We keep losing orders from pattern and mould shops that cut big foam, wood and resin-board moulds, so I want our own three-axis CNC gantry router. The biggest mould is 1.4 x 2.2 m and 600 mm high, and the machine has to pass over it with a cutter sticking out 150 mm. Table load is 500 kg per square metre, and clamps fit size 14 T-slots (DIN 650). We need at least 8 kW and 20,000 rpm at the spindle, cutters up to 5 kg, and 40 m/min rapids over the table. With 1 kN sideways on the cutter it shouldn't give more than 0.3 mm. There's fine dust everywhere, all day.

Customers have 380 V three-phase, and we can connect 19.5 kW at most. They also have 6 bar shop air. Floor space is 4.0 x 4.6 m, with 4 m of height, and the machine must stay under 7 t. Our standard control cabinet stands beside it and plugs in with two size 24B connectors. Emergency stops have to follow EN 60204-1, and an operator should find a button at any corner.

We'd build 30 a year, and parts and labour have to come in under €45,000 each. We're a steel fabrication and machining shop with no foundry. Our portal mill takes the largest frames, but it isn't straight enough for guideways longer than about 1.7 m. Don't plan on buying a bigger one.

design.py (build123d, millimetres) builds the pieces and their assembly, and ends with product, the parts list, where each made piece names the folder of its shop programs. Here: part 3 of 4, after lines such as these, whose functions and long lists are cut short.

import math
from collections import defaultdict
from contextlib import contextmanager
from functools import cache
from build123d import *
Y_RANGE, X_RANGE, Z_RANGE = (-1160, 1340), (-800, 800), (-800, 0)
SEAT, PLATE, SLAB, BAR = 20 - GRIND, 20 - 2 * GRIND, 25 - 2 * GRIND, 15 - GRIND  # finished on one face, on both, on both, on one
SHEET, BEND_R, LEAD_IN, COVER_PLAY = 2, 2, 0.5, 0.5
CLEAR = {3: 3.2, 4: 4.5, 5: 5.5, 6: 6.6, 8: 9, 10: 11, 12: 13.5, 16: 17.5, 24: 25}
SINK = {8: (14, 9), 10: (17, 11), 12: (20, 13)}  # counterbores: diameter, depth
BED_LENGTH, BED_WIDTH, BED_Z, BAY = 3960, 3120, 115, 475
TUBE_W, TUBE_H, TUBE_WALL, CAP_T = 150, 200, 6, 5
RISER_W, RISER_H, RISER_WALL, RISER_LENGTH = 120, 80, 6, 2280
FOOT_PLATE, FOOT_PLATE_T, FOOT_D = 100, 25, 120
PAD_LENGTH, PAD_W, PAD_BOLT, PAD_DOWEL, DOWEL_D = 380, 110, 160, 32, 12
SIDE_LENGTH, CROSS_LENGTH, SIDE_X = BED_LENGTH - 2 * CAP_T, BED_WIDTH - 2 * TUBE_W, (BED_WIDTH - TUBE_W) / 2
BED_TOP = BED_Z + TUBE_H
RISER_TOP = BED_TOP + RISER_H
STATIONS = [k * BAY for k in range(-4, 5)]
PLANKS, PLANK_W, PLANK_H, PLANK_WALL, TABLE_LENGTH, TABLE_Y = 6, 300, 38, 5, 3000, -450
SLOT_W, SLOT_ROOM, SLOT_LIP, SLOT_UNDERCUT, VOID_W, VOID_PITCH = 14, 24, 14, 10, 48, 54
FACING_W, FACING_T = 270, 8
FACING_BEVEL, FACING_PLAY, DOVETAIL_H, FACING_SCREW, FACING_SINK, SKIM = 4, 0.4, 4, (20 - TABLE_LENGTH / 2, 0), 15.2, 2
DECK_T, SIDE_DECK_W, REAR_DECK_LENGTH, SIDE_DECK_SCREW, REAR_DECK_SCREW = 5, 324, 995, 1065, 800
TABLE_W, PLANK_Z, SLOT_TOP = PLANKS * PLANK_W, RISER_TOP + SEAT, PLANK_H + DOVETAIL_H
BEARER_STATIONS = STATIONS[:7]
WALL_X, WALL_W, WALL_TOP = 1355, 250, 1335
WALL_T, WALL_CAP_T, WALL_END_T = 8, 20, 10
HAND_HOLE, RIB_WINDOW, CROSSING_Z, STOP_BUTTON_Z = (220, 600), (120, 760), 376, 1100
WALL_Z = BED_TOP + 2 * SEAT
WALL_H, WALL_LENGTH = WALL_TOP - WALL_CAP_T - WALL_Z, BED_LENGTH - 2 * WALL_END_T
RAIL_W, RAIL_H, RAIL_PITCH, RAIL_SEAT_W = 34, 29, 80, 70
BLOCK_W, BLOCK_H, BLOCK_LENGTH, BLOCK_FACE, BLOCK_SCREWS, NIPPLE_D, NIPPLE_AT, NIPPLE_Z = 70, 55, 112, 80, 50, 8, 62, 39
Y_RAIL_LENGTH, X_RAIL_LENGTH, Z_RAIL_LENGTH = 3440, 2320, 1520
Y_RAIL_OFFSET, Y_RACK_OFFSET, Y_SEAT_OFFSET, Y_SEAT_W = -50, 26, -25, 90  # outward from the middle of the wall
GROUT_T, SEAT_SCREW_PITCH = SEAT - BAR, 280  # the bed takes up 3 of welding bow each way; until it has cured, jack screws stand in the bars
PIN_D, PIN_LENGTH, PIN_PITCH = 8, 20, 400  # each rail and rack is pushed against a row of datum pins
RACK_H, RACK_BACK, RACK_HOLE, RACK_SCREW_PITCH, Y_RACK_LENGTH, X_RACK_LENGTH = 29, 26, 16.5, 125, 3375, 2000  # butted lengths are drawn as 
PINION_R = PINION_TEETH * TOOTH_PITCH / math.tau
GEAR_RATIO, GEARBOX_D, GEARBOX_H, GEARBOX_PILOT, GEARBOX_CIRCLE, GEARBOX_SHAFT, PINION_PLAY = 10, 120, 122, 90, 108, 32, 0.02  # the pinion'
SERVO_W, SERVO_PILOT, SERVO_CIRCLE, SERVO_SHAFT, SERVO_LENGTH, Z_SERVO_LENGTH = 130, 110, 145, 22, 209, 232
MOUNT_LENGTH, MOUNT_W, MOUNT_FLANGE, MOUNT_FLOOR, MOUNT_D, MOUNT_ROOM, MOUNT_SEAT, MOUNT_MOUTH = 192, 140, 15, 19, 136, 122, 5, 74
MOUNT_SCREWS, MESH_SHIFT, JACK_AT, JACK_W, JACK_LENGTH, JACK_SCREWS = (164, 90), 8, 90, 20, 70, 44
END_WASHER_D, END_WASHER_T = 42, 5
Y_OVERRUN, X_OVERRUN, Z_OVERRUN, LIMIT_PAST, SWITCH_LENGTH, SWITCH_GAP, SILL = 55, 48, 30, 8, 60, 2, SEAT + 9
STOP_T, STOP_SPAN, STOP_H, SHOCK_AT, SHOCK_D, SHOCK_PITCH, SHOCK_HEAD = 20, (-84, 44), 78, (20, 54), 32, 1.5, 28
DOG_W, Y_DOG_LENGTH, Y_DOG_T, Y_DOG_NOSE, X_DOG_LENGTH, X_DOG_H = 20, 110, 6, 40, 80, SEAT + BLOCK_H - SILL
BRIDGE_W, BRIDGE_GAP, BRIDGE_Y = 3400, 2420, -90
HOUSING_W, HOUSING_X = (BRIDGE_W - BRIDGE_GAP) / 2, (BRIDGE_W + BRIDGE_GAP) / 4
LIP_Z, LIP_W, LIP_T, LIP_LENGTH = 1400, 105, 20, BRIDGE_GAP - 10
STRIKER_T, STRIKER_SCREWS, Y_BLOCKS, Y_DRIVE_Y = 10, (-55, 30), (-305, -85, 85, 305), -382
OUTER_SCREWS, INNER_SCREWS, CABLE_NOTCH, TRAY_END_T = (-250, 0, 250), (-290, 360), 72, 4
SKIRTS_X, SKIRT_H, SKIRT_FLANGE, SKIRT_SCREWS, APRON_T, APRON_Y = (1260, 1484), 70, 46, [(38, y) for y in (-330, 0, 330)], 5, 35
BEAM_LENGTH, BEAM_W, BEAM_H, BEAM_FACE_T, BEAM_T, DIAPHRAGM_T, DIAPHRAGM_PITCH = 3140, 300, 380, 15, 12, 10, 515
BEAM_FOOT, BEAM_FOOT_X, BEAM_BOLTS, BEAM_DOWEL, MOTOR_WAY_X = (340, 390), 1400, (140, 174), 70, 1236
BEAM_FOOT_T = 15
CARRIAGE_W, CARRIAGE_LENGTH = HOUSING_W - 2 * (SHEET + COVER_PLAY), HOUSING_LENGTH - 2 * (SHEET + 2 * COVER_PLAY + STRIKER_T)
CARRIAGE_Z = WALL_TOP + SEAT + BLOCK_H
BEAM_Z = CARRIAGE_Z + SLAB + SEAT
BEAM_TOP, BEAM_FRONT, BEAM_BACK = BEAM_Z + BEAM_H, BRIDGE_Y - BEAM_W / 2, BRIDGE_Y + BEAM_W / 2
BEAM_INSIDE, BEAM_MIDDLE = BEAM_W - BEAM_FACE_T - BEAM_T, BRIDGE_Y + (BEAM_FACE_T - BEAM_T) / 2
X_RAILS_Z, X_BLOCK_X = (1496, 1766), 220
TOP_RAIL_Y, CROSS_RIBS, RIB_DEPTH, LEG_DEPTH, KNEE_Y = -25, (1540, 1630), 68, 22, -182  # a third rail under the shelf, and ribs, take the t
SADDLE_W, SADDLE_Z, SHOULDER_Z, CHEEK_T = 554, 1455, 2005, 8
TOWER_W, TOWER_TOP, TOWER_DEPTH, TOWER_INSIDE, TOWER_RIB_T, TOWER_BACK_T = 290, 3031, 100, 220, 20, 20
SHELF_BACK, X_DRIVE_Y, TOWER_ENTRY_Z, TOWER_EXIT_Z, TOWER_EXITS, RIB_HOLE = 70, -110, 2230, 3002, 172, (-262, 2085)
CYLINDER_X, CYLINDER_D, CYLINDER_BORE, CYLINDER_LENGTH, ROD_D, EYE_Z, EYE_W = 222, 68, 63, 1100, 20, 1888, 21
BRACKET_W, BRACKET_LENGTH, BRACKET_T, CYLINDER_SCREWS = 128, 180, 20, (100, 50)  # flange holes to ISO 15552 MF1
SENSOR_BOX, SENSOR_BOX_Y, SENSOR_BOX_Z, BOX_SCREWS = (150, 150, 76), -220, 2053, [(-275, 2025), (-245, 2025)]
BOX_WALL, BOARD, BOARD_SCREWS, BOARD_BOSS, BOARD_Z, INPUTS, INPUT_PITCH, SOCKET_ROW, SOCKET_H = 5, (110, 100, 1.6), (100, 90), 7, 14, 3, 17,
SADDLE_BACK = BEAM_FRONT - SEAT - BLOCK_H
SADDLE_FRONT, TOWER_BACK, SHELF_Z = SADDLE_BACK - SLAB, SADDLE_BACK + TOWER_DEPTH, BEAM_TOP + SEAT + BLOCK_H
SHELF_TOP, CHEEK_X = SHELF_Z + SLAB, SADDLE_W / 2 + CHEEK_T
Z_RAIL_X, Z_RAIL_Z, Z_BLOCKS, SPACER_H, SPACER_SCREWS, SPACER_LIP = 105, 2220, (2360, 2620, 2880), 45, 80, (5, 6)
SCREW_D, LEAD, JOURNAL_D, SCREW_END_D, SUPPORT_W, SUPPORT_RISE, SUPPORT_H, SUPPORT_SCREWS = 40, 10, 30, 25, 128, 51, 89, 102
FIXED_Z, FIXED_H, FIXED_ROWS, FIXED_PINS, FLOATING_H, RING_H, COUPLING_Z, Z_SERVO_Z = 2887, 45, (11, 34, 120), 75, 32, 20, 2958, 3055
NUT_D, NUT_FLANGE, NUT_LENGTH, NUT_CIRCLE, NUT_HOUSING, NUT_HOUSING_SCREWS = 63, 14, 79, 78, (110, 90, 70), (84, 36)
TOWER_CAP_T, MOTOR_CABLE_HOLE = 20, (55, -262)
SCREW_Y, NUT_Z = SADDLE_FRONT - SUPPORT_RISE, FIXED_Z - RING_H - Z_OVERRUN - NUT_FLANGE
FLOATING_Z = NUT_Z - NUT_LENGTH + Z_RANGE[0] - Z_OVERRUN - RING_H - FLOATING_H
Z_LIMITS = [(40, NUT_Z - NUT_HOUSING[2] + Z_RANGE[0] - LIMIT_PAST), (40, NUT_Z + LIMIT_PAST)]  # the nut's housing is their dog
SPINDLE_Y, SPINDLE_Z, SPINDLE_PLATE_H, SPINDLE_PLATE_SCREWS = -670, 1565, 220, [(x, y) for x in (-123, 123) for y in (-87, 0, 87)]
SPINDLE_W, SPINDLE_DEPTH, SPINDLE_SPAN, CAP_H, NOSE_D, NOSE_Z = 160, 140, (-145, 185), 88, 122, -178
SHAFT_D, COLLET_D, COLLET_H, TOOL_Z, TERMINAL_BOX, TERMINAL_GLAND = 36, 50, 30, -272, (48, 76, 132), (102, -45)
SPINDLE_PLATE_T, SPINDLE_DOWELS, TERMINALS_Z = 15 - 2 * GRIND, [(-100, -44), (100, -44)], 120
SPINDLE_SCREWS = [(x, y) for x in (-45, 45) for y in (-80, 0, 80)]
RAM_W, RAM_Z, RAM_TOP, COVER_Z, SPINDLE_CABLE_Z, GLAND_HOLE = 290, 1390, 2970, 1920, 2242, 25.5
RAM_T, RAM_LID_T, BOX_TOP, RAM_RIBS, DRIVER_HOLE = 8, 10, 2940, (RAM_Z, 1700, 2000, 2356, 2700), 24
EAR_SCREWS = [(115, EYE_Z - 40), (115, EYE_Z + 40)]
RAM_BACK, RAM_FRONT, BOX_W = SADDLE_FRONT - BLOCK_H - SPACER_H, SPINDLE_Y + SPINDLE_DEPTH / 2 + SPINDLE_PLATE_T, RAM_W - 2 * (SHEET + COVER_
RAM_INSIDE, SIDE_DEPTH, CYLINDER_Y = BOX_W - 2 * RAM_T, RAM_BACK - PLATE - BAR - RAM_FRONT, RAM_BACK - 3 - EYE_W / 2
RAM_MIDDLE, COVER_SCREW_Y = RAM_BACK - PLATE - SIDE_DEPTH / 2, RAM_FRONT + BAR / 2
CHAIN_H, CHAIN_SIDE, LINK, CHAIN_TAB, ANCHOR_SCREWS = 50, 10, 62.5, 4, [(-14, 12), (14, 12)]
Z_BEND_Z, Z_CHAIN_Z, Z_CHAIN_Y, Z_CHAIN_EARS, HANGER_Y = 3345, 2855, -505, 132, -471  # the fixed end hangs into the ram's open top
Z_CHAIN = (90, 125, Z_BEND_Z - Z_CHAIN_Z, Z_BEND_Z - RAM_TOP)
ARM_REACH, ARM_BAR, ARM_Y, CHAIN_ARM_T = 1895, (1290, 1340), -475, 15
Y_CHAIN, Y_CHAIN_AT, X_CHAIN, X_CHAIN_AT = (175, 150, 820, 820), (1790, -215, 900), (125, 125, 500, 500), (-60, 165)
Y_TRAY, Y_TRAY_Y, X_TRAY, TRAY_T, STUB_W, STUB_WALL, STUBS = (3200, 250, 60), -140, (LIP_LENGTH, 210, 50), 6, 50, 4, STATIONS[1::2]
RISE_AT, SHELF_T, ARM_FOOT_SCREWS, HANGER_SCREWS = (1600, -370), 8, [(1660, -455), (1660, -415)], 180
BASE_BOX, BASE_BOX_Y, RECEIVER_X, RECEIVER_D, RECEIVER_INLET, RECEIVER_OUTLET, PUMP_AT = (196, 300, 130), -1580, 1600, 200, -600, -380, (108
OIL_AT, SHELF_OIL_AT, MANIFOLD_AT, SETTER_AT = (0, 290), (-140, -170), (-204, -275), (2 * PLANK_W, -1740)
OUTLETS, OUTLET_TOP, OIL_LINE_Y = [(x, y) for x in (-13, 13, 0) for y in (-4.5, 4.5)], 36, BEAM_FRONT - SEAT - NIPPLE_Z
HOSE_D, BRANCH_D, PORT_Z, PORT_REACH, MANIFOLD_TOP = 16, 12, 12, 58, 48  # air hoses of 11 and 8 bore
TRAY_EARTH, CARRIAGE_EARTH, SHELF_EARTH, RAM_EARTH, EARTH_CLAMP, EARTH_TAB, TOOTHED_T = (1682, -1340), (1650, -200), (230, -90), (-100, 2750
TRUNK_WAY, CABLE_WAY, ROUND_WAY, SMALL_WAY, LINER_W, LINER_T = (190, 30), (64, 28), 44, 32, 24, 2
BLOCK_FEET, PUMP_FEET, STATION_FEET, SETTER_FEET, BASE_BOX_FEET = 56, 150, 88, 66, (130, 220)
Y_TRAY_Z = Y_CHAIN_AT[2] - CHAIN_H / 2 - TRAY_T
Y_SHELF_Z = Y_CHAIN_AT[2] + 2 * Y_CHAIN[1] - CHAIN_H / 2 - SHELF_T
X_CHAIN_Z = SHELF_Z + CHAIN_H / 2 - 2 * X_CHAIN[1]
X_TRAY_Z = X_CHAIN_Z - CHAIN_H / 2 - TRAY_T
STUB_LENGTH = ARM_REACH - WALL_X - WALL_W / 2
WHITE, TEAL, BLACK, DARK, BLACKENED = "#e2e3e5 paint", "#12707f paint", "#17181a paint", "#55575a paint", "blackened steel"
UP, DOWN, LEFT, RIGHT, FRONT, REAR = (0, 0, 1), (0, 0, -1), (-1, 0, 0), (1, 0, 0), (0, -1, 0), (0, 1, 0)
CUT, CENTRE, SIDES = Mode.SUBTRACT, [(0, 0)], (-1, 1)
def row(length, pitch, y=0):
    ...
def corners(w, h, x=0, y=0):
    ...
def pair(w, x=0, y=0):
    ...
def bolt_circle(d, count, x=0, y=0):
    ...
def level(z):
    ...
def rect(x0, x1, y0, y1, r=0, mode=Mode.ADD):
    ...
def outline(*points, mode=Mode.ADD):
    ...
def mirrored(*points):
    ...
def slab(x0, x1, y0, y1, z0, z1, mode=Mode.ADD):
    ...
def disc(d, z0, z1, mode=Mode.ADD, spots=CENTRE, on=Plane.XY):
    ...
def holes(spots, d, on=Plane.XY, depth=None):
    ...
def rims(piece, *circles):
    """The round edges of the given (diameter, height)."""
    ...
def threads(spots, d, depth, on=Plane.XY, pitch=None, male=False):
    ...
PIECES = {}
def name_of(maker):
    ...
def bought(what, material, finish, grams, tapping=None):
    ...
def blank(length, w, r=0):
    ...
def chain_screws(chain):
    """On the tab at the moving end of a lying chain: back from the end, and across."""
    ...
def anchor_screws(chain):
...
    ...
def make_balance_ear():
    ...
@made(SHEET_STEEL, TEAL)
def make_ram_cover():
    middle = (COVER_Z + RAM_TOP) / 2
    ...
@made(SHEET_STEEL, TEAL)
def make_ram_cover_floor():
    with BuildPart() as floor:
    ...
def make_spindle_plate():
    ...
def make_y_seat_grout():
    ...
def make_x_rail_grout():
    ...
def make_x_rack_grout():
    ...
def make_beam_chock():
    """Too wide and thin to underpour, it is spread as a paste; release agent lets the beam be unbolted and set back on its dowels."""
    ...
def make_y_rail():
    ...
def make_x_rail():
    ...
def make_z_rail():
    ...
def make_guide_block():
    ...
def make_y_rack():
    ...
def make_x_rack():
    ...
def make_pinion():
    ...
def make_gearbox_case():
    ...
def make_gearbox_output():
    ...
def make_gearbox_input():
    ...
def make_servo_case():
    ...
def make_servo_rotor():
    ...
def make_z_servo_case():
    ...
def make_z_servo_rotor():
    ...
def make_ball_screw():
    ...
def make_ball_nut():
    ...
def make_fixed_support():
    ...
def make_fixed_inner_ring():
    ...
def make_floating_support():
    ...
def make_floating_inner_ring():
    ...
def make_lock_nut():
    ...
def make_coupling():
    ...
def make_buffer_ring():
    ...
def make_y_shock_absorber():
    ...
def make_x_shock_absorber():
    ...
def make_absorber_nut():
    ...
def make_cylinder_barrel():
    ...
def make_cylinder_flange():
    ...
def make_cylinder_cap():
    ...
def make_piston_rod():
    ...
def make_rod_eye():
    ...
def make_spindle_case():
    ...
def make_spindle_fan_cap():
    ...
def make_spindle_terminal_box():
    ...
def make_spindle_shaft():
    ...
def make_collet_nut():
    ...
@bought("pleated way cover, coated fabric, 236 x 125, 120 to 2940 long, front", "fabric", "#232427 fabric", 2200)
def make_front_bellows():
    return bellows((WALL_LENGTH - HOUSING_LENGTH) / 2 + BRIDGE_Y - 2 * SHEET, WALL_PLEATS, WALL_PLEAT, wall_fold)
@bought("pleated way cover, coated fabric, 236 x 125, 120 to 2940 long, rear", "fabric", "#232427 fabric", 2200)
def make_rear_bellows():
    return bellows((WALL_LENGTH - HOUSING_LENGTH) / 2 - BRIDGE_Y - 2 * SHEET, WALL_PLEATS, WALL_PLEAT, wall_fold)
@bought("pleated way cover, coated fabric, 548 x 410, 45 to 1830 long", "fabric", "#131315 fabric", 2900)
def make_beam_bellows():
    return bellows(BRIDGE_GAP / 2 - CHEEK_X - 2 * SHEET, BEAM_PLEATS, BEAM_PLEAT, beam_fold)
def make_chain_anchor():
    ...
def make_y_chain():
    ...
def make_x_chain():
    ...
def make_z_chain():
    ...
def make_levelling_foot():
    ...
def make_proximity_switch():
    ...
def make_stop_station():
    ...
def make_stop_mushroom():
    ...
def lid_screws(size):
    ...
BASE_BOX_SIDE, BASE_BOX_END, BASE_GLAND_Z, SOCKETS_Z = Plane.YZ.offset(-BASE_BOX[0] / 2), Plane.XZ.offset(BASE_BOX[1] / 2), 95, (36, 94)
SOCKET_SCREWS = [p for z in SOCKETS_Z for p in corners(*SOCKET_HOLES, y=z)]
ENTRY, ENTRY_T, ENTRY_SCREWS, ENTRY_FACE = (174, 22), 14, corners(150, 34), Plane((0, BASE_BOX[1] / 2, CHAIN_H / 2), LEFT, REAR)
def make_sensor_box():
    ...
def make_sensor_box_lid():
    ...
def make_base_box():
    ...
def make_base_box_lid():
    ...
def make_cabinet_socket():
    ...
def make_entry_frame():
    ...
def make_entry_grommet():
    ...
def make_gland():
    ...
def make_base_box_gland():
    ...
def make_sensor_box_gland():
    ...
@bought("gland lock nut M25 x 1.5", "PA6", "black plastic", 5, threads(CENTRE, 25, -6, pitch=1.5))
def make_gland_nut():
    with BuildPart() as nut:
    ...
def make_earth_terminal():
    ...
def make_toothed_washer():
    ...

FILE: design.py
@bought("shim ring DIN 988, 7 x 13 x 0.5", "steel", "steel", 0.4)
def make_cover_shim():
    with BuildPart() as shim:
        disc(13, 0, COVER_PLAY)
        holes(CENTRE, 7)
    return shim.part


def liner(length, w):
    """A rubber strip glued round a cable way."""
    with BuildPart() as strip:
        with BuildSketch():
            for less, mode in ((0, Mode.ADD), (2 * LINER_T, CUT)):
                if length > w:
                    SlotOverall(length - less, w - less, mode=mode)
                else:
                    Circle((w - less) / 2, mode=mode)
        extrude(amount=LINER_W)
    return strip.part


@bought("grommet strip 24 x 2, 414 long", "rubber NBR", "black rubber", 24)
def make_long_grommet():
    return liner(*TRUNK_WAY)


@bought("grommet strip 24 x 2, 160 long", "rubber NBR", "black rubber", 9)
def make_short_grommet():
    return liner(*CABLE_WAY)


@bought("grommet strip 24 x 2, 138 long", "rubber NBR", "black rubber", 8)
def make_round_grommet():
    return liner(ROUND_WAY, ROUND_WAY)


@bought("grommet strip 24 x 2, 100 long", "rubber NBR", "black rubber", 6)
def make_small_grommet():
    return liner(SMALL_WAY, SMALL_WAY)


@bought("air receiver 30 l, 10 bar, with safety valve", "steel", "#2b5fa3 paint", 16000,
        threads(pair(2 * BAY), 10, 18, level(RECEIVER_D / 2 + 20)) + threads(CENTRE, 20, -14, Plane.YZ.offset(RECEIVER_INLET), 1.5))
def make_air_receiver():
    with BuildPart() as tank:
        disc(RECEIVER_D, -585, 585, on=Plane.YZ)
        fillet(tank.edges().filter_by(GeomType.CIRCLE), 70)
        disc(36, RECEIVER_INLET, -580, on=Plane.YZ)
        disc(40, RECEIVER_D / 2 - 10, RECEIVER_D / 2 + 20, spots=pair(2 * BAY))
        disc(28, RECEIVER_D / 2 - 10, RECEIVER_D / 2 + 20, spots=[(RECEIVER_OUTLET, 0)])  # G1/2 outlet
        holes(pair(2 * BAY), 10, level(RECEIVER_D / 2 + 20), 18)
        holes(CENTRE, 20, Plane.YZ.offset(RECEIVER_INLET), 14)
    return tank.part


@bought("relieving air regulator with filter, gauge and inlet coupling, 0 to 8 bar", "aluminium", DARK, 600, threads(CENTRE, 20, -12, Plane.YZ, 1.5, True))
def make_air_regulator():
    with BuildPart() as regulator:
        slab(-75, -20, -27, 27, -27, 27)
        for d, x0, x1 in ((20, 0, 12), (28, -20, 0), (14, -105, -75)):
            disc(d, x0, x1, on=Plane.YZ)
        disc(40, -95, 65, spots=[(-48, 0)])
        disc(42, 27, 48, spots=[(-48, 0)], on=Plane.XZ)
    return regulator.part


@bought("air manifold, G1/2 in and two G3/8 out, with 6 bar safety valve and 24 V pressure switch", "aluminium", "aluminium", 260)
def make_air_manifold():
    with BuildPart() as block:
        extrude(blank(70, 30, 3), 4)
        extrude(blank(44, 30, 3), 34)
        disc(20, 34, MANIFOLD_TOP, spots=pair(22))
        disc(16, 0, 30, spots=[(0, 22)], on=Plane.XZ)  # safety valve
        holes(pair(BLOCK_FEET), CLEAR[5])
    return block.part


@bought("oil metering distributor, six outlets, the spare ones plugged", "brass", "brass", 180)
def make_oil_distributor():
    with BuildPart() as block:
        extrude(blank(70, 18, 3), 4)
        extrude(blank(42, 18, 3), 26)
        disc(6, 26, OUTLET_TOP, spots=OUTLETS)
        holes(pair(BLOCK_FEET), CLEAR[5])
    return block.part


@bought("automatic oil pump 24 V 20 W, 1.5 l", "PC", "#d9c98a plastic", 2200)
def make_oil_pump():
    with BuildPart() as pump:
        extrude(blank(170, 40, 5), 4)
        with BuildSketch():
            rect(-62, 62, -90, 30, 12)
            rect(-55, 20, 20, 80, 6)
        extrude(amount=110)
        disc(30, -45, -30, spots=[(40, 80)], on=Plane.XZ)  # filler cap
        holes(pair(PUMP_FEET), CLEAR[6])
    return pump.part


@bought("tool length sensor 24 V", "steel", "steel", 650)
def make_tool_setter():
    with BuildPart() as setter:
        extrude(blank(90, 24, 5), 14)
        disc(40, 10, 60)
        disc(20, 60, 72)
        holes(pair(SETTER_FEET), CLEAR[8])
    return setter.part


@bought("T-slot nut DIN 508, 14 x M8", "steel", BLACKENED, 40, threads(CENTRE, 8, 16, level(8)))
def make_slot_nut():
    with BuildPart() as nut:
        extrude(blank(22, 22), -8)
        extrude(blank(22, SLOT_W - 0.4), 8)
        holes(CENTRE, 8)
    return nut.part


@bought("weld nut DIN 929 M5", "steel", TEAL, 2, threads(CENTRE, 5, -4))
def make_weld_nut():
    with BuildPart() as nut:
        with BuildSketch():
            RegularPolygon(4.5, 6, major_radius=False)
            Circle(2.5, mode=CUT)
        extrude(amount=4)
    return nut.part


# ---- Standard fasteners

CAP_HEADS = {3: (5.5, 2.5), 4: (7, 3), 5: (8.5, 4), 6: (10, 5), 8: (13, 6), 10: (16, 8), 12: (18, 10), 16: (24, 14)}
WASHERS = {10: (10.5, 20, 2), 16: (17, 30, 3)}
BUTTON_HEADS = {5: (9.5, 2.75, 3), 6: (10.5, 3.3, 4), 8: (14, 4.4, 5)}
SUNK_HEADS = {5: (11.2, 3)}
NUTS = {8: ("ISO4032 M8", 13, 6.8), 12: ("ISO4035 M12x1", 18, 6), 16: ("ISO4035 M16x1.5", 24, 8), 24: ("ISO4032 M24", 36, 21.5)}


@cache
def make_cap_screw(d, length):
    head, socket = CAP_HEADS[d]
    with BuildPart() as screw:
        disc(head, 0, d)
        disc(d, -length, 0)
        with BuildSketch(level(d)):
            RegularPolygon(socket / 2, 6, major_radius=False)
        extrude(amount=-0.55 * d, mode=CUT)
    return screw.part


@cache
def make_button_screw(d, length):
    head, high, socket = BUTTON_HEADS[d]
    with BuildPart() as screw:
        with BuildSketch(Plane.XZ):
            with BuildLine():
                Polyline((0.22 * head + 0.3, high), (0, high), (0, -length), (d / 2, -length), (d / 2, 0), (head / 2, 0), (head / 2, 0.15 * high))
                RadiusArc((0.22 * head + 0.3, high), (head / 2, 0.15 * high), 0.7 * head)
            make_face()
        revolve(axis=Axis.Z)
        with BuildSketch(level(high)):
            RegularPolygon(socket / 2, 6, major_radius=False)
        extrude(amount=-0.6 * high, mode=CUT)
    return screw.part


@cache
def make_countersunk_screw(d, length):
    head, socket = SUNK_HEADS[d]
    with BuildPart() as screw:
        with BuildSketch(Plane.XZ):
            outline((0, 0), (head / 2, 0), (d / 2, (d - head) / 2), (d / 2, -length), (0, -length))
        revolve(axis=Axis.Z)
        with BuildSketch():
            RegularPolygon(socket / 2, 6, major_radius=False)
        extrude(amount=-0.45 * d, mode=CUT)
    return screw.part


@cache
def make_set_screw(d, length):
    with BuildPart() as screw:
        disc(d, -length, 0)
        chamfer(rims(screw, (d, -length)), 0.6)
        with BuildSketch():
            RegularPolygon(d / 4, 6, major_radius=False)
        extrude(amount=-d / 2, mode=CUT)
    return screw.part


@cache
def make_dowel(d, length):
    with BuildPart() as pin:
        disc(d, 0, length)  # m6, driven into a reamed hole; drawn at its nominal size
        chamfer(pin.edges().filter_by(GeomType.CIRCLE), d / 10)
    return pin.part


@cache
def make_nut(d):
    _, flats, high = NUTS[d]
    with BuildPart() as nut:
        with BuildSketch():
            RegularPolygon(flats / 2, 6, major_radius=False)
            Circle(d / 2, mode=CUT)
        extrude(amount=high)
    return nut.part


@cache
def make_washer(d):
    with BuildPart() as washer:
        disc(WASHERS[d][1], 0, WASHERS[d][2])
        holes(CENTRE, WASHERS[d][0])
    return washer.part


# ---- Placing: each copy's place, body, joins and step of assembly

PLACES, BODIES, BOUNDS, JOINS, ORDER = defaultdict(list), defaultdict(list), {}, [], []
BENCHES, FLIP, QUARTER, HALF = [ORDER], Rot(180, 0, 0), Rot(0, 0, 90), Rot(0, 0, 180)
JOINTS, COUPLES, DRIVES, SLINGS = [], [], [], []


def aim(point, z, x):
    return Plane(point, x, z).location


def frontward(x, y, z):
    return aim((x, y, z), FRONT, RIGHT)


def rearward(x, y, z):
    return aim((x, y, z), REAR, LEFT)


def sideward(x, y, z):
    return aim((x, y, z), RIGHT, REAR)


def over(places, spots, z):
    return [at * Pos(x, y, z) for at in places for x, y in spots]


def under(places, spots, z):
    return [at * FLIP for at in over(places, spots, z)]


def toward(at, way=UP):
    return tuple(round(v, 6) + 0.0 for v in (at * Pos(way)).position - at.position)

def standard(name, size, shape):
    PIECES[name] = {"bought": size, **({"finish": BLACKENED} if "screw" in name else {})}
    return name, shape


def cap_screw(d, length):
    return standard(f"Cap screw M{d}x{length}", f"ISO4762 M{d}x{length}", make_cap_screw(d, length))


def button_screw(d, length):
    return standard(f"Button screw M{d}x{length}", f"ISO7380 M{d}x{length}", make_button_screw(d, length))


def countersunk_screw(d, length):
    return standard(f"Countersunk screw M{d}x{length}", f"ISO10642 M{d}x{length}", make_countersunk_screw(d, length))


def set_screw(d, length):
    return standard(f"Set screw M{d}x{length}", f"ISO4026 M{d}x{length}", make_set_screw(d, length))


def dowel(d, length):
    return standard(f"Dowel {d}x{length}", f"ISO2338 {d}x{length}", make_dowel(d, length))


def nut(d):
    return standard(f"Nut M{d}", NUTS[d][0], make_nut(d))


def washer(d):
    return standard(f"Washer M{d}", f"ISO7089 M{d}", make_washer(d))


def touch(a, b):
    shared = sorted(min(p[1], q[1]) - max(p[0], q[0]) for p, q in zip(BOUNDS[a], BOUNDS[b]))
    return shared[0] > -0.01 and shared[1] > 0.5


def place(body, piece, places, to=(), by="weld"):
    """Names the copies, and joins each to those of `to` that it touches."""
    name, shape = piece if isinstance(piece, tuple) else (name_of(piece), piece())
    box, copies = shape.bounding_box(), []
    for at in places:
        PLACES[name].append(at)
        copies.append(f"{name}-{len(PLACES[name])}")
        BOUNDS[copies[-1]] = [sorted(span) for span in zip((at * Pos(box.min)).position, (at * Pos(box.max)).position)]
        JOINS.extend([copies[-1], other, by] for other in to if touch(copies[-1], other))
    BODIES[body] += copies
    return copies


def copies_of(body, maker):
    return [copy for copy in BODIES[body] if copy.startswith(name_of(maker) + "-")]


def step(copies, way=UP, travel=300, path=None):
    BENCHES[-1].append({"put": copies, **({"path": path} if path else {"from": way, "travel": travel})})
    return copies


def put(body, piece, places, way=None, travel=150, to=(), by="weld", path=None, singly=False):
    """Places copies and brings them in from `way`, or each along its own z."""
    copies, batches = place(body, piece, places, to, by), defaultdict(list)
    for copy, at in zip(copies, places):
        batches[way or toward(at), singly and copy].append(copy)
    for (direction, _), batch in batches.items():
        step(batch, direction, travel, path)
    return copies


@contextmanager
def aside(name, way=UP, travel=300, path=None):
    BENCHES.append([])
    yield
    ORDER.append({"group": name, "steps": BENCHES.pop()})
    step(["@" + name], way, travel, path)


def hinge(name, on, at, moves=None, **more):
    JOINTS.append({"name": name, "type": "hinge", "on": on, "moves": moves or name, "at": list(at.position), "axis": toward(at), **more})


def slide(name, on, moves, at, axis, span):
    JOINTS.append({"name": name, "type": "slide", "on": on, "moves": moves, "at": at, "axis": axis, "range": span})


WALLS = [aim((-WALL_X, 0, 0), UP, REAR), aim((WALL_X, 0, 0), UP, FRONT)]  # x along the wall, y outward
Y_TRACKS, X_TRACK = over(WALLS, [(0, Y_RACK_OFFSET)], WALL_TOP), Pos(0, X_RACK_Y, BEAM_TOP)  # under the racks' pitch lines
EARTH_POINTS = {"frame": Pos(*TRAY_EARTH, Y_TRAY_Z + TRAY_T) * QUARTER, "bridge": Pos(*CARRIAGE_EARTH, CARRIAGE_Z + SLAB),
                "saddle": Pos(*SHELF_EARTH, SHELF_TOP), "ram": frontward(RAM_EARTH[0], RAM_FRONT, RAM_EARTH[1])}


def build_bed():
    lines = [(x, y) for x in (-SIDE_X, 0, SIDE_X) for y in STATIONS[::2]]
    with aside("bed"):
        sides = put("frame", make_side_tube, [Pos(s * SIDE_X, 0, BED_Z + TUBE_H / 2) * QUARTER for s in SIDES])
        cross = put("frame", make_cross_tube, [Pos(0, y, BED_Z + TUBE_H / 2) for y in STATIONS], travel=300, to=sides)
        put("frame", make_tube_cap, [aim((s * SIDE_X, e * SIDE_LENGTH / 2, BED_Z + TUBE_H / 2), (0, e, 0), RIGHT) for s in SIDES for e in SIDES], to=sides)
        risers = put("frame", make_riser_tube, [Pos(0, y, BED_TOP + RISER_H / 2) for y in STATIONS], to=cross)
        put("frame", make_foot_plate, under([Pos()], lines, BED_Z), to=sides + cross)
        pads = put("frame", make_wall_pad, [wall * Pos(x, 0, BED_TOP) * QUARTER for wall in WALLS for x in STATIONS], to=sides + cross)
        put("frame", make_table_bearer, [Pos(0, y, RISER_TOP) for y in BEARER_STATIONS], to=risers)
        put("frame", nut(24), under([Pos()], lines, BED_Z - FOOT_PLATE_T))
        put("frame", make_levelling_foot, over([Pos()], lines, 0), DOWN)
    return pads


def end_stops(body, track, reach, to):
    put(body, make_stop_plate, [track * sideward(x, 0, 0) for x in (-reach - STOP_T, reach)], UP, to=to)


def buffers_and_limits(body, absorber, track, reach, top, spots):
    faces = over([track * sideward(-reach, 0, 0)], [SHOCK_AT], 0) + under([track * sideward(reach, 0, 0)], [SHOCK_AT], 0)
    put(body, make_proximity_switch, under([top], spots, SILL - SWITCH_GAP), UP, 80)
    put(body, nut(12), over([top], spots, 0), travel=60)
    put(body, absorber, faces)
    put(body, make_absorber_nut, under(faces, CENTRE, -STOP_T), travel=80)


def build_walls(pads):
    for hand, wall, track in zip(("left", "right"), WALLS, Y_TRACKS):
        outward = toward(wall, REAR)
        with aside(f"{hand} wall"):
            foot = put("frame", make_wall_foot, [wall * Pos(0, 0, WALL_Z - SEAT)])
            inner = put("frame", make_wall_inner_plate, [wall * frontward(0, WALL_T - WALL_W / 2, WALL_Z)], UP, to=foot)
            ribs = put("frame", make_wall_rib, [wall * sideward(x - WALL_T / 2, 0, WALL_Z) for x in STATIONS[1:-1]], outward, 400, to=foot + inner)
            top = put("frame", make_wall_top, [wall * Pos(0, 0, WALL_TOP - WALL_CAP_T)], to=inner + ribs)
            outer = put("frame", make_wall_outer_plate, [wall * frontward(0, WALL_W / 2, WALL_Z)], outward, to=foot + top)
            for e in SIDES:
                put("frame", make_wall_end, [wall * sideward(e * (WALL_LENGTH + WALL_END_T) / 2 - WALL_END_T / 2, 0, WALL_Z)], toward(wall, (e, 0, 0)), to=foot + inner + top + outer)
            end_stops("frame", track, Y_STOP, top)
            if hand == "right":
                stubs = put("frame", make_tray_stub, [Pos(ARM_REACH - STUB_LENGTH / 2, y, Y_TRAY_Z - STUB_W / 2) for y in STUBS], RIGHT, to=outer)
                put("frame", make_y_tray, [Pos(Y_CHAIN_AT[0], Y_TRAY_Y, Y_TRAY_Z) * QUARTER], to=stubs)
        put("frame", make_short_grommet, over([wall * rearward(0, -WALL_W / 2, CROSSING_Z)], pair(BAY), 0), toward(wall, FRONT), 60, inner, "glue")
        buffers_and_limits("frame", make_y_shock_absorber, track, Y_STOP, wall * Pos(0, 0, WALL_TOP), Y_LIMITS)
    put("frame", dowel(DOWEL_D, 36), over(WALLS, WALL_DOWELS, BED_TOP + 1), to=pads, by="press")
    put("frame", cap_screw(16, 35), over(WALLS, WALL_BOLTS, WALL_Z))


def build_table():
    sides, rear = [Pos(s * SIDE_DECK_SCREW, 0, RISER_TOP) * QUARTER for s in SIDES], [Pos(0, (BED_LENGTH - REAR_DECK_LENGTH) / 2, RISER_TOP)]
    put("frame", make_side_deck, sides, travel=1200)
    put("frame", make_rear_deck, rear)
    put("frame", button_screw(6, 12), over(sides, SIDE_DECK_SCREWS, DECK_T) + over(rear, REAR_DECK_SCREWS, DECK_T))
    places = [Pos(x, TABLE_Y, PLANK_Z) * QUARTER for x, _ in row(TABLE_W, PLANK_W)]
    put("frame", make_table_plank, places, singly=True)  # the middle two come off to reset the inner feet
    put("frame", cap_screw(8, 20), over(places, PLANK_SCREWS, PLANK_WALL))
    put("frame", make_table_facing, over(places, CENTRE, PLANK_H), FRONT, TABLE_LENGTH + 50)
    put("frame", countersunk_screw(5, 12), over(places, [FACING_SCREW], PLANK_H + FACING_T - SKIM))
    setter = [Pos(*SETTER_AT, PLANK_Z + SLOT_TOP) * QUARTER]
    put("frame", make_slot_nut, over(setter, pair(SETTER_FEET)[::-1], -SLOT_LIP), FRONT, 320, singly=True)
    put("frame", make_tool_setter, setter)
    put("frame", cap_screw(8, 35), over(setter, pair(SETTER_FEET), 14))


def lay_seats(body, maker, grout, places, screws, pins, on):
    """Seats on the pieces `on`: aligned, screwed down and then underpoured."""
    seats = put(body, maker, over(places, CENTRE, GROUT_T))
    set_pins(body, over(places, CENTRE, SEAT), pins, seats)
    put(body, button_screw(8, 30), over(places, screws, SEAT))
    ORDER.append({"put": place(body, grout, places, seats + copies_of(body, on), "glue"), "in_place": "poured"})


def set_pins(body, places, spots, to):
    """Datum pins, standing out of the faces at `places`."""
    put(body, dowel(PIN_D, PIN_LENGTH), over(places, spots, -BAR), travel=60, to=to, by="press")


def guides(body, carried, maker, length, rails, blocks):
    """Rails, each with its blocks on it, their fittings inward; the blocks are slid aside for the screws."""
    for at, spots in zip(rails, blocks):
        _, *riders = step(place(body, maker, [at]) + place(carried, make_guide_block, [at * Pos(x, 0, 0) * Rot(0, 0, 180 * (2 * x > min(spots) + max(spots))) for x in spots]), toward(at))
        covered = [p for p in row(length, RAIL_PITCH) if min(spots) - RAIL_PITCH < p[0] < max(spots) + RAIL_PITCH]
        for screws in ([p for p in row(length, RAIL_PITCH) if p not in covered], covered):
            put(body, cap_screw(8, 30), over([at], screws, RAIL_H - 12))
        ORDER[-1]["aside"] = {rider: toward(at, (X_RANGE[0], 0, 0)) for rider in riders}


def lay_rack(body, maker, length, track):
    laid = put(body, maker, over([track], CENTRE, SEAT))
    put(body, cap_screw(8, 30), over([track], row(length, RACK_SCREW_PITCH, -RACK_HOLE), SEAT + RACK_H - SINK[8][1]))
    return laid[0]


def rack_drive(name, joint, body, track, rack_copy, along, sense, plugs):
    """Servo, gearbox and pinion on their mount, `along` the rack from its middle; the joint runs with or against the rack's x by sense."""
    at = track * Pos(along, PINION_R, SEAT + BLOCK_H)
    turned, motor = at * Rot(0, 0, -math.degrees(along / PINION_R)), at * Pos(0, 0, GEARBOX_H) * Rot(0, 0, plugs)
    output, rotor = f"{name} pinion", f"{name} rotor"
    with aside(f"{name} drive", path=[toward(at, (0, MESH_SHIFT - 1, 0)), (0, 0, 600)]):
        put(body, make_gearbox_mount, [at])
        gearbox = step(place(body, make_gearbox_case, [at]) + place(output, make_gearbox_output, [turned]) + place(rotor, make_gearbox_input, [at * Rot(0, 0, plugs)]))
        put(body, cap_screw(8, 25), under([at], bolt_circle(GEARBOX_CIRCLE, 4), SINK[8][1] - MOUNT_FLOOR))
        # The pinion slides on over its fitted key, and the end screw draws it against the shaft's shoulder: no force goes through the gearbox's bearings
        pinion = put(output, make_pinion, over([turned], CENTRE, -BLOCK_H), DOWN)
        put(output, make_pinion_washer, under([turned], CENTRE, -BLOCK_H))
        put(output, cap_screw(10, 25), under([turned], CENTRE, -BLOCK_H - END_WASHER_T))
    put(body, washer(10), over([at], corners(*MOUNT_SCREWS), SLAB + MOUNT_FLANGE))
    put(body, cap_screw(10, 35), over([at], corners(*MOUNT_SCREWS), SLAB + MOUNT_FLANGE + 2))
    put(body, make_jack_block, [at * Pos(0, JACK_AT, SLAB)])
    put(body, cap_screw(8, 35), over([at], pair(JACK_SCREWS, y=JACK_AT), SLAB + JACK_W))
    put(body, nut(8), [at * rearward(0, JACK_AT + JACK_W / 2, SLAB + JACK_W / 2)], travel=50)
    put(body, set_screw(8, 40), [at * rearward(0, MOUNT_W / 2 + 40, SLAB + JACK_W / 2)], travel=60)
    servo = step(place(body, make_servo_case, [motor]) + place(rotor, make_servo_rotor, [motor]))
    put(body, cap_screw(8, 25), over([motor], bolt_circle(SERVO_CIRCLE, 4), 12), travel=250)
    hinge(output, body, at)
    hinge(rotor, body, at)
    COUPLES.append({"follows": output, "drive": joint, "ratio": -sense * math.degrees(1 / PINION_R), "between": [pinion[0], rack_copy]})
    COUPLES.append({"follows": rotor, "drive": output, "ratio": GEAR_RATIO, "between": [gearbox[2], gearbox[1]], "unit": True})
    DRIVES.append({"joint": joint, "by": servo, "rated": 3000, "peak": 7500, "speed": 750, "brake": False})  # 10 N m x 10 x 0.96 on the pinion's radius

def build_bridge():
    slide("Y", "frame", "bridge", [WALL_X + Y_RAIL_OFFSET, BRIDGE_Y, CARRIAGE_Z - BLOCK_H / 2], REAR, Y_RANGE)
    lay_seats("frame", make_y_seat, make_y_seat_grout, over(WALLS, [(0, Y_SEAT_OFFSET)], WALL_TOP), Y_SEAT_SCREWS, Y_SEAT_PINS, make_wall_top)
    racks = [lay_rack("frame", make_y_rack, Y_RACK_LENGTH, track) for track in Y_TRACKS]
    guides("frame", "bridge", make_y_rail, Y_RAIL_LENGTH, over(WALLS, [(0, Y_RAIL_OFFSET)], WALL_TOP + SEAT), [[y - s * BRIDGE_Y for y in Y_BLOCKS] for s in SIDES])
    plates = put("bridge", make_carriage_plate, [Pos(-HOUSING_X, BRIDGE_Y, CARRIAGE_Z + SLAB) * Rot(0, 180, 0), Pos(HOUSING_X, BRIDGE_Y, CARRIAGE_Z)], UP)
    put("bridge", make_long_grommet, [Pos(*RISE_AT, CARRIAGE_Z) * QUARTER], to=plates, by="glue")
    halves = [Pos(0, BRIDGE_Y, 0) * HALF, Pos(0, BRIDGE_Y, 0)]
    set_pins("bridge", under(halves, Y_BLOCK_PINS, CARRIAGE_Z), CENTRE, plates)
    put("bridge", cap_screw(8, 35), over(halves, Y_BLOCK_SCREWS, CARRIAGE_Z + SLAB))
    middles, spots = [Pos(0, BRIDGE_Y, 0) * wall * sideward(0, 0, CARRIAGE_Z) for wall in WALLS], [(x, SLAB / 2) for x in STRIKER_SCREWS]
    for hand, middle, track in zip(("left", "right"), middles, Y_TRACKS):
        for k, e in enumerate(SIDES, 1):
            with aside(f"{hand} striker {k}", toward(track, (e, 0, 0)), 100):
                striker = put("bridge", make_striker, over([middle], CENTRE, (e * (CARRIAGE_LENGTH + STRIKER_T) - STRIKER_T) / 2), UP)
                dog = Pos(e * ((CARRIAGE_LENGTH - Y_DOG_LENGTH) / 2 + STRIKER_T + Y_DOG_NOSE), SHOCK_AT[0], SILL)
                put("bridge", make_y_limit_dog, [Pos(0, BRIDGE_Y, 0) * track * dog], DOWN, to=striker)
    put("bridge", cap_screw(8, 20), over(middles, spots, CARRIAGE_LENGTH / 2 + STRIKER_T) + under(middles, spots, -CARRIAGE_LENGTH / 2 - STRIKER_T))
    with aside("chain arm", FRONT):
        arm = put("bridge", make_chain_arm, [frontward(ARM_FOOT_SCREWS[0][0], ARM_Y, ARM_BAR[0])])
        put("bridge", make_chain_arm_foot, [Pos(ARM_FOOT_SCREWS[0][0], ARM_Y, CARRIAGE_Z - CHAIN_ARM_T)], REAR, to=arm)
        put("bridge", make_y_chain_shelf, [Pos(Y_CHAIN_AT[0], ARM_Y, Y_SHELF_Z)], REAR, to=arm)
    put("bridge", cap_screw(8, 35), over([Pos()], ARM_FOOT_SCREWS, CARRIAGE_Z + SLAB))
    put("bridge", make_beam_chock, over(halves, [(BEAM_FOOT_X, 0)], CARRIAGE_Z + SLAB))
    with aside("beam"):
        bottom = put("bridge", make_beam_chord, [Pos(0, BEAM_MIDDLE, BEAM_Z)])
        face = put("bridge", make_beam_face, [frontward(0, BEAM_FRONT + BEAM_FACE_T, BEAM_Z)], to=bottom)
        put("bridge", make_beam_diaphragm, [sideward(k * DIAPHRAGM_PITCH - DIAPHRAGM_T / 2, BEAM_MIDDLE, BEAM_Z + BEAM_H / 2) for k in range(-3, 4)], UP, 400, to=bottom + face)
        top = put("bridge", make_beam_chord, [Pos(0, BEAM_MIDDLE, BEAM_TOP - BEAM_T)], to=face)
        back = put("bridge", make_beam_back, [frontward(0, BEAM_BACK, BEAM_Z + BEAM_H / 2)], REAR, to=bottom + top)
        put("bridge", make_beam_foot, over(halves, [(BEAM_FOOT_X, 0)], BEAM_Z - BEAM_FOOT_T), DOWN, to=bottom + face + back)
        put("bridge", make_beam_lip, [Pos(0, BEAM_FRONT - LIP_W / 2, LIP_Z)], FRONT, to=face)
        end_stops("bridge", X_TRACK, X_STOP, top)
        tray = put("bridge", make_x_tray, [Pos(0, BEAM_BACK + X_TRAY[1] / 2, X_TRAY_Z)], REAR, to=back)
        put("bridge", make_tray_end, [sideward(x, BEAM_BACK, X_TRAY_Z) for x in (-X_TRAY[0] / 2, X_TRAY[0] / 2 - TRAY_END_T)], REAR, 300, to=back + tray)
    # The beam is lowered into the fresh paste and squared; after the cure its bolts are tightened to 130 N m, and the dowel holes are reamed through foot and carriage together
    put("bridge", cap_screw(16, 40), over(halves, FOOT_BOLTS, BEAM_Z), travel=450)
    put("bridge", dowel(DOWEL_D, 36), over(halves, FOOT_DOWELS, BEAM_Z - 37), travel=450, to=plates, by="press")
    buffers_and_limits("bridge", make_x_shock_absorber, X_TRACK, X_STOP, Pos(0, 0, BEAM_TOP), X_LIMITS)
    for s, hand, track, laid in zip(SIDES, ("left", "right"), Y_TRACKS, racks):
        rack_drive(f"Y {hand}", "Y", "bridge", track, laid, -s * Y_DRIVE_Y, -s, -90)
    skirts = [half * Pos(x, 0, CARRIAGE_Z) * turn * FLIP for half in halves for x, turn in zip(SKIRTS_X, (HALF, Pos()))]
    put("bridge", make_carriage_skirt, skirts, FRONT, 900)
    put("bridge", button_screw(6, 10), over(skirts, SKIRT_SCREWS, SHEET))


def build_saddle():
    slide("X", "bridge", "saddle", [0, SADDLE_BACK + BLOCK_H / 2, X_RAILS_Z[1]], RIGHT, X_RANGE)
    fronts, top = [frontward(0, BEAM_FRONT, z) for z in X_RAILS_Z], [Pos(0, TOP_RAIL_Y, BEAM_TOP)]
    for places, on in ((fronts, make_beam_face), (top, make_beam_chord)):
        lay_seats("bridge", make_x_rail_seat, make_x_rail_grout, places, RAIL_SEAT_SCREWS, RAIL_SEAT_PINS, on)
    lay_seats("bridge", make_x_rack_seat, make_x_rack_grout, [X_TRACK * Pos(0, X_RACK_SEAT_OFFSET, 0)], RACK_SEAT_SCREWS, RACK_SEAT_PINS, make_beam_chord)
    laid = lay_rack("bridge", make_x_rack, X_RACK_LENGTH, X_TRACK)
    guides("bridge", "saddle", make_x_rail, X_RAIL_LENGTH, over(fronts + top, CENTRE, SEAT), [(-X_BLOCK_X, X_BLOCK_X)] * 3)
    with aside("saddle", path=[(0, 0, SKIRT_H + 5), (0, -650, 0)]):  # its shelf comes down on the top blocks, which square it to X
        plate = put("saddle", make_saddle_plate, [frontward(0, SADDLE_BACK, SADDLE_Z)])
        shelf = put("saddle", make_saddle_shelf, [Pos(0, X_DRIVE_Y, SHELF_Z)], REAR, to=plate)
        lines = (-TOWER_INSIDE / 2 - TOWER_RIB_T, TOWER_INSIDE / 2)
        necks = put("saddle", make_saddle_neck_rib, [sideward(x, SADDLE_BACK, SHELF_Z) for x in lines], REAR, 450, to=plate + shelf)
        put("saddle", make_saddle_cross_rib, [Pos(0, SADDLE_BACK + RIB_DEPTH / 2, z) for z in CROSS_RIBS], REAR, 450, to=plate + necks)
        dogs = put("saddle", make_x_limit_dog, over([X_TRACK * frontward(0, SHOCK_AT[0], SILL + X_DOG_H / 2)], pair(SADDLE_W - X_DOG_LENGTH), -DOG_W / 2), DOWN, to=shelf)
        ribs = put("saddle", make_tower_rib, [sideward(x, SADDLE_BACK, SHELF_TOP) for x in lines], REAR, 450, to=plate + shelf)
        put("saddle", make_tower_back, [frontward(0, TOWER_BACK, SHELF_TOP)], REAR, 350, to=ribs + shelf)
        cheeks = put("saddle", make_saddle_cheek, [sideward(-CHEEK_X, SADDLE_FRONT, SADDLE_Z)], LEFT, to=plate + shelf + dogs)
        cheeks += put("saddle", make_saddle_cheek, [sideward(SADDLE_W / 2, SADDLE_FRONT, SADDLE_Z)], to=plate + shelf + dogs)
        put("saddle", make_cylinder_bracket, [Pos(s * CYLINDER_X, CYLINDER_Y, SHOULDER_Z) for s in SIDES], to=plate + cheeks)
        put("saddle", make_saddle_apron, [frontward(0, APRON_Y, SHELF_Z - SKIRT_H / 2)], DOWN, to=shelf + cheeks)
        put("saddle", make_x_chain_shelf, [Pos(*X_CHAIN_AT, SHELF_Z - CHEEK_T)], DOWN, to=shelf)
    put("saddle", cap_screw(8, 35), over([frontward(0, SADDLE_FRONT, 0)], X_BLOCK_SCREWS, 0))
    put("saddle", cap_screw(8, 35), over([Pos()], TOP_BLOCK_SCREWS, SHELF_TOP))
    put("saddle", make_small_grommet, over([frontward(0, SADDLE_BACK, TOWER_EXIT_Z)], pair(TOWER_EXITS), 0), to=plate, by="glue")
    put("saddle", make_round_grommet, [aim((s * TOWER_INSIDE / 2, *RIB_HOLE), (s, 0, 0), UP) for s in SIDES], to=ribs, by="glue")
    rack_drive("X", "X", "saddle", X_TRACK, laid, 0, 1, 180)


def build_z_drive():
    slide("Z", "saddle", "ram", [Z_RAIL_X, SADDLE_FRONT - BLOCK_H / 2, Z_BLOCKS[1]], UP, Z_RANGE)
    face, rails = [frontward(0, SADDLE_FRONT, 0)], [aim((s * Z_RAIL_X, SADDLE_FRONT, Z_RAIL_Z), FRONT, UP) for s in SIDES]
    put("saddle", make_proximity_switch, under(face, Z_LIMITS, 8), FRONT)
    put("saddle", nut(12), over(face, Z_LIMITS, 0))
    set_pins("saddle", face, SADDLE_PINS, copies_of("saddle", make_saddle_plate))
    guides("saddle", "ram", make_z_rail, Z_RAIL_LENGTH, rails, [[z - Z_RAIL_Z for z in Z_BLOCKS]] * 2)
    spacers = [aim((s * Z_RAIL_X, SADDLE_FRONT - BLOCK_H, z), FRONT, (0, 0, s)) for s in SIDES for z in Z_BLOCKS]
    set_pins("ram", [frontward(0, RAM_BACK, 0)], RAM_PINS, put("ram", make_block_spacer, spacers))
    put("ram", cap_screw(8, 45), over(spacers, corners(BLOCK_SCREWS, BLOCK_SCREWS), SPACER_H - 10))

    def axis(z):
        return [Pos(0, SCREW_Y, z)]

    with aside("ball screw", FRONT):
        screw = step(place("Z screw", make_ball_screw, axis(FLOATING_Z)) + place("ram", make_ball_nut, axis(NUT_Z)))
        put("ram", make_nut_housing, axis(NUT_Z - NUT_HOUSING[2]), DOWN, 1000)
        put("ram", cap_screw(8, 25), over(axis(NUT_Z), bolt_circle(NUT_CIRCLE, 4), 14))
        rings = put("saddle", make_buffer_ring, under(axis(FLOATING_Z + FLOATING_H), CENTRE, RING_H) + axis(FIXED_Z - RING_H))
        step(place("saddle", make_fixed_support, axis(FIXED_Z), rings, "glue") + place("Z screw", make_fixed_inner_ring, axis(FIXED_Z)))
        put("Z screw", make_lock_nut, axis(FIXED_Z + FIXED_H))
        step(place("saddle", make_floating_support, axis(FLOATING_Z), rings, "glue") + place("Z screw", make_floating_inner_ring, axis(FLOATING_Z), screw[:1], "press"), DOWN)
    put("saddle", cap_screw(12, 90), over(face, SUPPORT_BOLTS, SUPPORT_H - SINK[12][1]))
    coupling = put("Z screw", make_coupling, axis(COUPLING_Z), to=screw[:1], by="clamp")
    cap = put("saddle", make_tower_cap, axis(TOWER_TOP))
    put("saddle", make_round_grommet, [Pos(*MOTOR_CABLE_HOLE, TOWER_TOP)], to=cap, by="glue")
    put("saddle", cap_screw(10, 35), over([Pos()], TOWER_CAP_SCREWS, TOWER_TOP + TOWER_CAP_T))
    servo = step(place("saddle", make_z_servo_case, axis(Z_SERVO_Z)) + place("Z screw", make_z_servo_rotor, axis(Z_SERVO_Z), coupling, "clamp"))
    put("saddle", cap_screw(8, 25), over(axis(Z_SERVO_Z), bolt_circle(SERVO_CIRCLE, 4), 12), travel=270)
    hinge("Z screw", "saddle", axis(FIXED_Z)[0])
    COUPLES.append({"follows": "Z screw", "drive": "Z", "ratio": -360 / LEAD, "between": screw, "unit": True})
    DRIVES.append({"joint": "Z", "by": servo, "rated": 5400, "peak": 16000, "speed": 333, "brake": True})  # 9.55 N m x 2 pi x 0.9 over the lead


def build_ram():
    with aside("ram", FRONT, 500):
        back = put("ram", make_ram_back, [frontward(0, RAM_BACK, RAM_Z)])
        sides = put("ram", make_ram_side, [sideward(x, RAM_MIDDLE, RAM_Z) for x in (-BOX_W / 2, RAM_INSIDE / 2)], FRONT, to=back)
        put("ram", make_ram_rib, [Pos(0, RAM_MIDDLE, z) for z in RAM_RIBS], FRONT, to=back + sides)
        front = put("ram", make_ram_front, [frontward(0, RAM_FRONT + BAR, SPINDLE_Z)], to=sides)
        put("ram", make_ram_top, [Pos(0, Z_CHAIN_Y - 2 * Z_CHAIN[1], RAM_TOP - RAM_LID_T)], to=front)
        put("ram", make_balance_ear, [rearward(-CYLINDER_X, RAM_BACK, EYE_Z), frontward(CYLINDER_X, RAM_BACK + BRACKET_T, EYE_Z)], REAR)
        put("ram", cap_screw(12, 35), over([rearward(0, RAM_BACK, 0)], mirrored(*EAR_SCREWS), BRACKET_T))
    put("ram", cap_screw(10, 40), over([frontward(0, RAM_BACK, 0)], RAM_SCREWS, PLATE), travel=200)
    for s in SIDES:
        at = [Pos(s * CYLINDER_X, CYLINDER_Y, SHOULDER_Z + BRACKET_T)]
        ends = place("saddle", make_cylinder_flange, at) + place("saddle", make_cylinder_cap, over(at, CENTRE, CYLINDER_LENGTH - 28))
        step(ends + place("saddle", make_cylinder_barrel, at, ends, "crimp") + place("ram", make_piston_rod, at))
        put("saddle", cap_screw(8, 30), over(at, corners(*CYLINDER_SCREWS), 15))
        put("ram", nut(16), [Pos(s * CYLINDER_X, CYLINDER_Y, EYE_Z + 64)], DOWN)
        put("ram", make_rod_eye, [frontward(s * CYLINDER_X, CYLINDER_Y + EYE_W / 2, EYE_Z)], DOWN)
        put("ram", washer(16), [frontward(s * CYLINDER_X, RAM_BACK, EYE_Z)], DOWN)
        put("ram", cap_screw(16, 40), [frontward(s * CYLINDER_X, CYLINDER_Y - EYE_W / 2, EYE_Z)])


def build_spindle():
    at, face = [Pos(0, SPINDLE_Y, SPINDLE_Z)], [frontward(0, RAM_FRONT, SPINDLE_Z)]
    plate = [rearward(0, RAM_FRONT - SPINDLE_PLATE_T, SPINDLE_Z)]
    set_pins("ram", face, SPINDLE_DOWELS, copies_of("ram", make_ram_front))
    with aside("spindle", FRONT):
        spindle = step(place("ram", make_spindle_case, at) + place("spindle", make_spindle_shaft, at)
                       + place("ram", make_spindle_fan_cap, over(at, CENTRE, SPINDLE_SPAN[1])) + place("ram", make_spindle_terminal_box, at))
        put("spindle", make_collet_nut, over(at, CENTRE, TOOL_Z), DOWN)
        put("ram", make_gland, over(at, [TERMINAL_GLAND], SPINDLE_SPAN[1]))
        put("ram", make_spindle_plate, plate)
        put("ram", cap_screw(8, 20), over(plate, SPINDLE_SCREWS, SPINDLE_PLATE_T - SINK[8][1]))
    for s in SIDES:
        put("ram", cap_screw(10, 30), over(face, [p for p in SPINDLE_PLATE_SCREWS if p[0] * s > 0], SPINDLE_PLATE_T), path=[(0, -45, 0), (s * 150, 0, 0)])
    hinge("spindle", "ram", at[0])
    DRIVES.append({"joint": "spindle", "by": spindle[:2], "rated": 7.2, "peak": 8.6, "speed": 144000, "brake": False})  # 9 kW from 12000 rpm


def fit_chain(maker, chain, at, body, other, path):
    """The chain's tab or flange is screwed to `body`, and the brackets of its other end to `other`."""
    inside, r, fixed, moving = chain
    end = at * Pos(fixed - moving, 0, 2 * r)
    if chain is Z_CHAIN:
        screws, seat = over([at * sideward(0, 0, 0)], pair(Z_CHAIN_EARS), CHAIN_TAB), end * sideward(0, 0, 0) * QUARTER
    else:
        screws, seat = over([end], chain_screws(chain), CHAIN_TAB - CHAIN_H / 2), at * Pos(CHAIN_H / 2, 0, -CHAIN_H / 2)
    put(other, make_chain_anchor, over([seat, seat * HALF], [(0, inside / 2 + CHAIN_SIDE)], 0), travel=80)
    put(other, button_screw(6, 10), over([seat], anchor_screws(chain), CHAIN_TAB), travel=80)
    put(body, maker, [at], path=path)
    put(body, button_screw(6, 12), screws, travel=80)


def build_services():
    base = [Pos(Y_CHAIN_AT[0], BASE_BOX_Y, Y_TRAY_Z + TRAY_T)]
    with aside("base box", path=[(0, 0, 70), (300, 0, 0)]):
        put("frame", make_base_box, base)
        put("frame", make_cabinet_socket, over([base[0] * BASE_BOX_END.location], [(0, z) for z in SOCKETS_Z], 0))
        put("frame", cap_screw(4, 10), over([base[0] * BASE_BOX_END.location], SOCKET_SCREWS, 4))
        put("frame", make_base_box_gland, under([base[0] * BASE_BOX_SIDE.location], [(0, BASE_GLAND_Z)], 0))
        entry = [base[0] * ENTRY_FACE.location]
        step(place("frame", make_entry_frame, entry) + place("frame", make_entry_grommet, entry), REAR)
        put("frame", cap_screw(4, 20), over(entry, ENTRY_SCREWS, ENTRY_T))
    put("frame", button_screw(6, 12), over(base, corners(*BASE_BOX_FEET), BOX_WALL))
    put("frame", make_base_box_lid, over(base, CENTRE, BASE_BOX[2]), RIGHT, 300)
    put("frame", button_screw(5, 12), over(base, lid_screws(BASE_BOX), BASE_BOX[2] + 4), travel=40)
    tank = [Pos(RECEIVER_X, 2 * BAY, Y_TRAY_Z - STUB_W - 20 - RECEIVER_D / 2) * QUARTER]
    with aside("air receiver", DOWN, 200):
        put("frame", make_air_receiver, tank)
        put("frame", make_air_regulator, over(tank, [(RECEIVER_INLET, 0)], 0), FRONT)
    put("frame", cap_screw(10, 20), over(tank, pair(2 * BAY), RECEIVER_D / 2 + 20 + STUB_WALL))
    stations = [aim((s * WALL_X, e * BED_LENGTH / 2, STOP_BUTTON_Z), (0, e, 0), RIGHT) for s in SIDES for e in SIDES]
    for at in stations:
        step(place("frame", make_stop_station, [at]) + place("frame", make_stop_mushroom, over([at], CENTRE, 52)), toward(at))
    put("frame", button_screw(5, 12), over(stations, pair(STATION_FEET), 4))
    pump = [rearward(PUMP_AT[0], BEAM_BACK, PUMP_AT[1])]
    put("bridge", make_oil_pump, pump, travel=300)
    put("bridge", button_screw(6, 12), over(pump, pair(PUMP_FEET), 4), travel=300)
    for body, maker, places in (("bridge", make_oil_distributor, [Pos(s * (HOUSING_X + OIL_AT[0]), BRIDGE_Y + OIL_AT[1], CARRIAGE_Z + SLAB) for s in SIDES]),
                                ("saddle", make_oil_distributor, [Pos(*SHELF_OIL_AT, SHELF_TOP)]), ("saddle", make_air_manifold, [Pos(*MANIFOLD_AT, SHELF_TOP)])):
        put(body, maker, places, travel=80)
        put(body, button_screw(5, 12), over(places, pair(BLOCK_FEET), 4), travel=60)
    for body, at in EARTH_POINTS.items():
        put(body, make_earth_terminal, [at], travel=420)
        put(body, make_toothed_washer, over([at], CENTRE, EARTH_TAB), travel=420)
        put(body, button_screw(6, 10), over([at], CENTRE, EARTH_TAB + TOOTHED_T), travel=420)
    fit_chain(make_y_chain, Y_CHAIN, Pos(Y_CHAIN_AT) * QUARTER, "bridge", "frame", [(0, 700, 0), (0, 0, 800)])
    fit_chain(make_x_chain, X_CHAIN, Pos(*X_CHAIN_AT, X_CHAIN_Z) * HALF, "saddle", "bridge", [(-120, 0, 0), (0, 0, 500)])
    with aside("Z chain hanger"):
        hanger = put("saddle", make_z_chain_hanger, [frontward(0, HANGER_Y, TOWER_TOP)])
        put("saddle", make_z_chain_bracket, [Pos(0, Z_CHAIN_Y, Z_CHAIN_Z - SHELF_T)], FRONT, to=hanger)
    put("saddle", cap_screw(8, 20), over([frontward(0, HANGER_Y, TOWER_TOP)], pair(HANGER_SCREWS, y=TOWER_CAP_T / 2), SHELF_T))
    fit_chain(make_z_chain, Z_CHAIN, aim((0, Z_CHAIN_Y, Z_CHAIN_Z), FRONT, UP), "saddle", "ram", [(0, 0, 250)])


def fit_sensor_box():
    box = [frontward(-CHEEK_X - SENSOR_BOX[0] / 2, SENSOR_BOX_Y, SENSOR_BOX_Z)]
    with aside("sensor box", LEFT):
        put("saddle", make_sensor_box, box)
        put("saddle", make_sensor_board, over(box, CENTRE, BOARD_Z))
        put("saddle", cap_screw(3, 8), over(box, corners(*BOARD_SCREWS) + CENTRE, BOARD_Z + BOARD[2]))
        put("saddle", make_sensor_box_gland, [sideward(-CHEEK_X, *RIB_HOLE)])
        put("saddle", make_sensor_box_lid, over(box, CENTRE, SENSOR_BOX[2]))
        put("saddle", button_screw(5, 12), over(box, lid_screws(SENSOR_BOX), SENSOR_BOX[2] + 4))
    put("saddle", cap_screw(5, 16), over([sideward(-SADDLE_W / 2, 0, 0)], BOX_SCREWS, 0), travel=60)


def fit_bellows(maker, at, ends, frame_maker, spots):
    """ends: for each end its body, its frame's place, and whether the screws go in from the frame's upper face."""
    frames = []
    for body, end, upper in ends:
        frames += put(body, frame_maker, [end], path=[toward(end, (0, 0, 40 if upper else -40)), (0, 0, 600)])
        put(body, button_screw(5, 8), over([end], spots, SHEET) if upper else under([end], spots, 0), travel=40)
    SLINGS.append([put(ends[1][0], maker, [at], UP, 600, to=frames, by="glue")[0], ends[0][0], ends[1][0]])


def shim(body, maker, seats):
    """Shims take up a cover's play under its screws; they are glued to the piece that carries it."""
    put(body, make_cover_shim, seats, UP, 60, copies_of(body, maker), "glue")
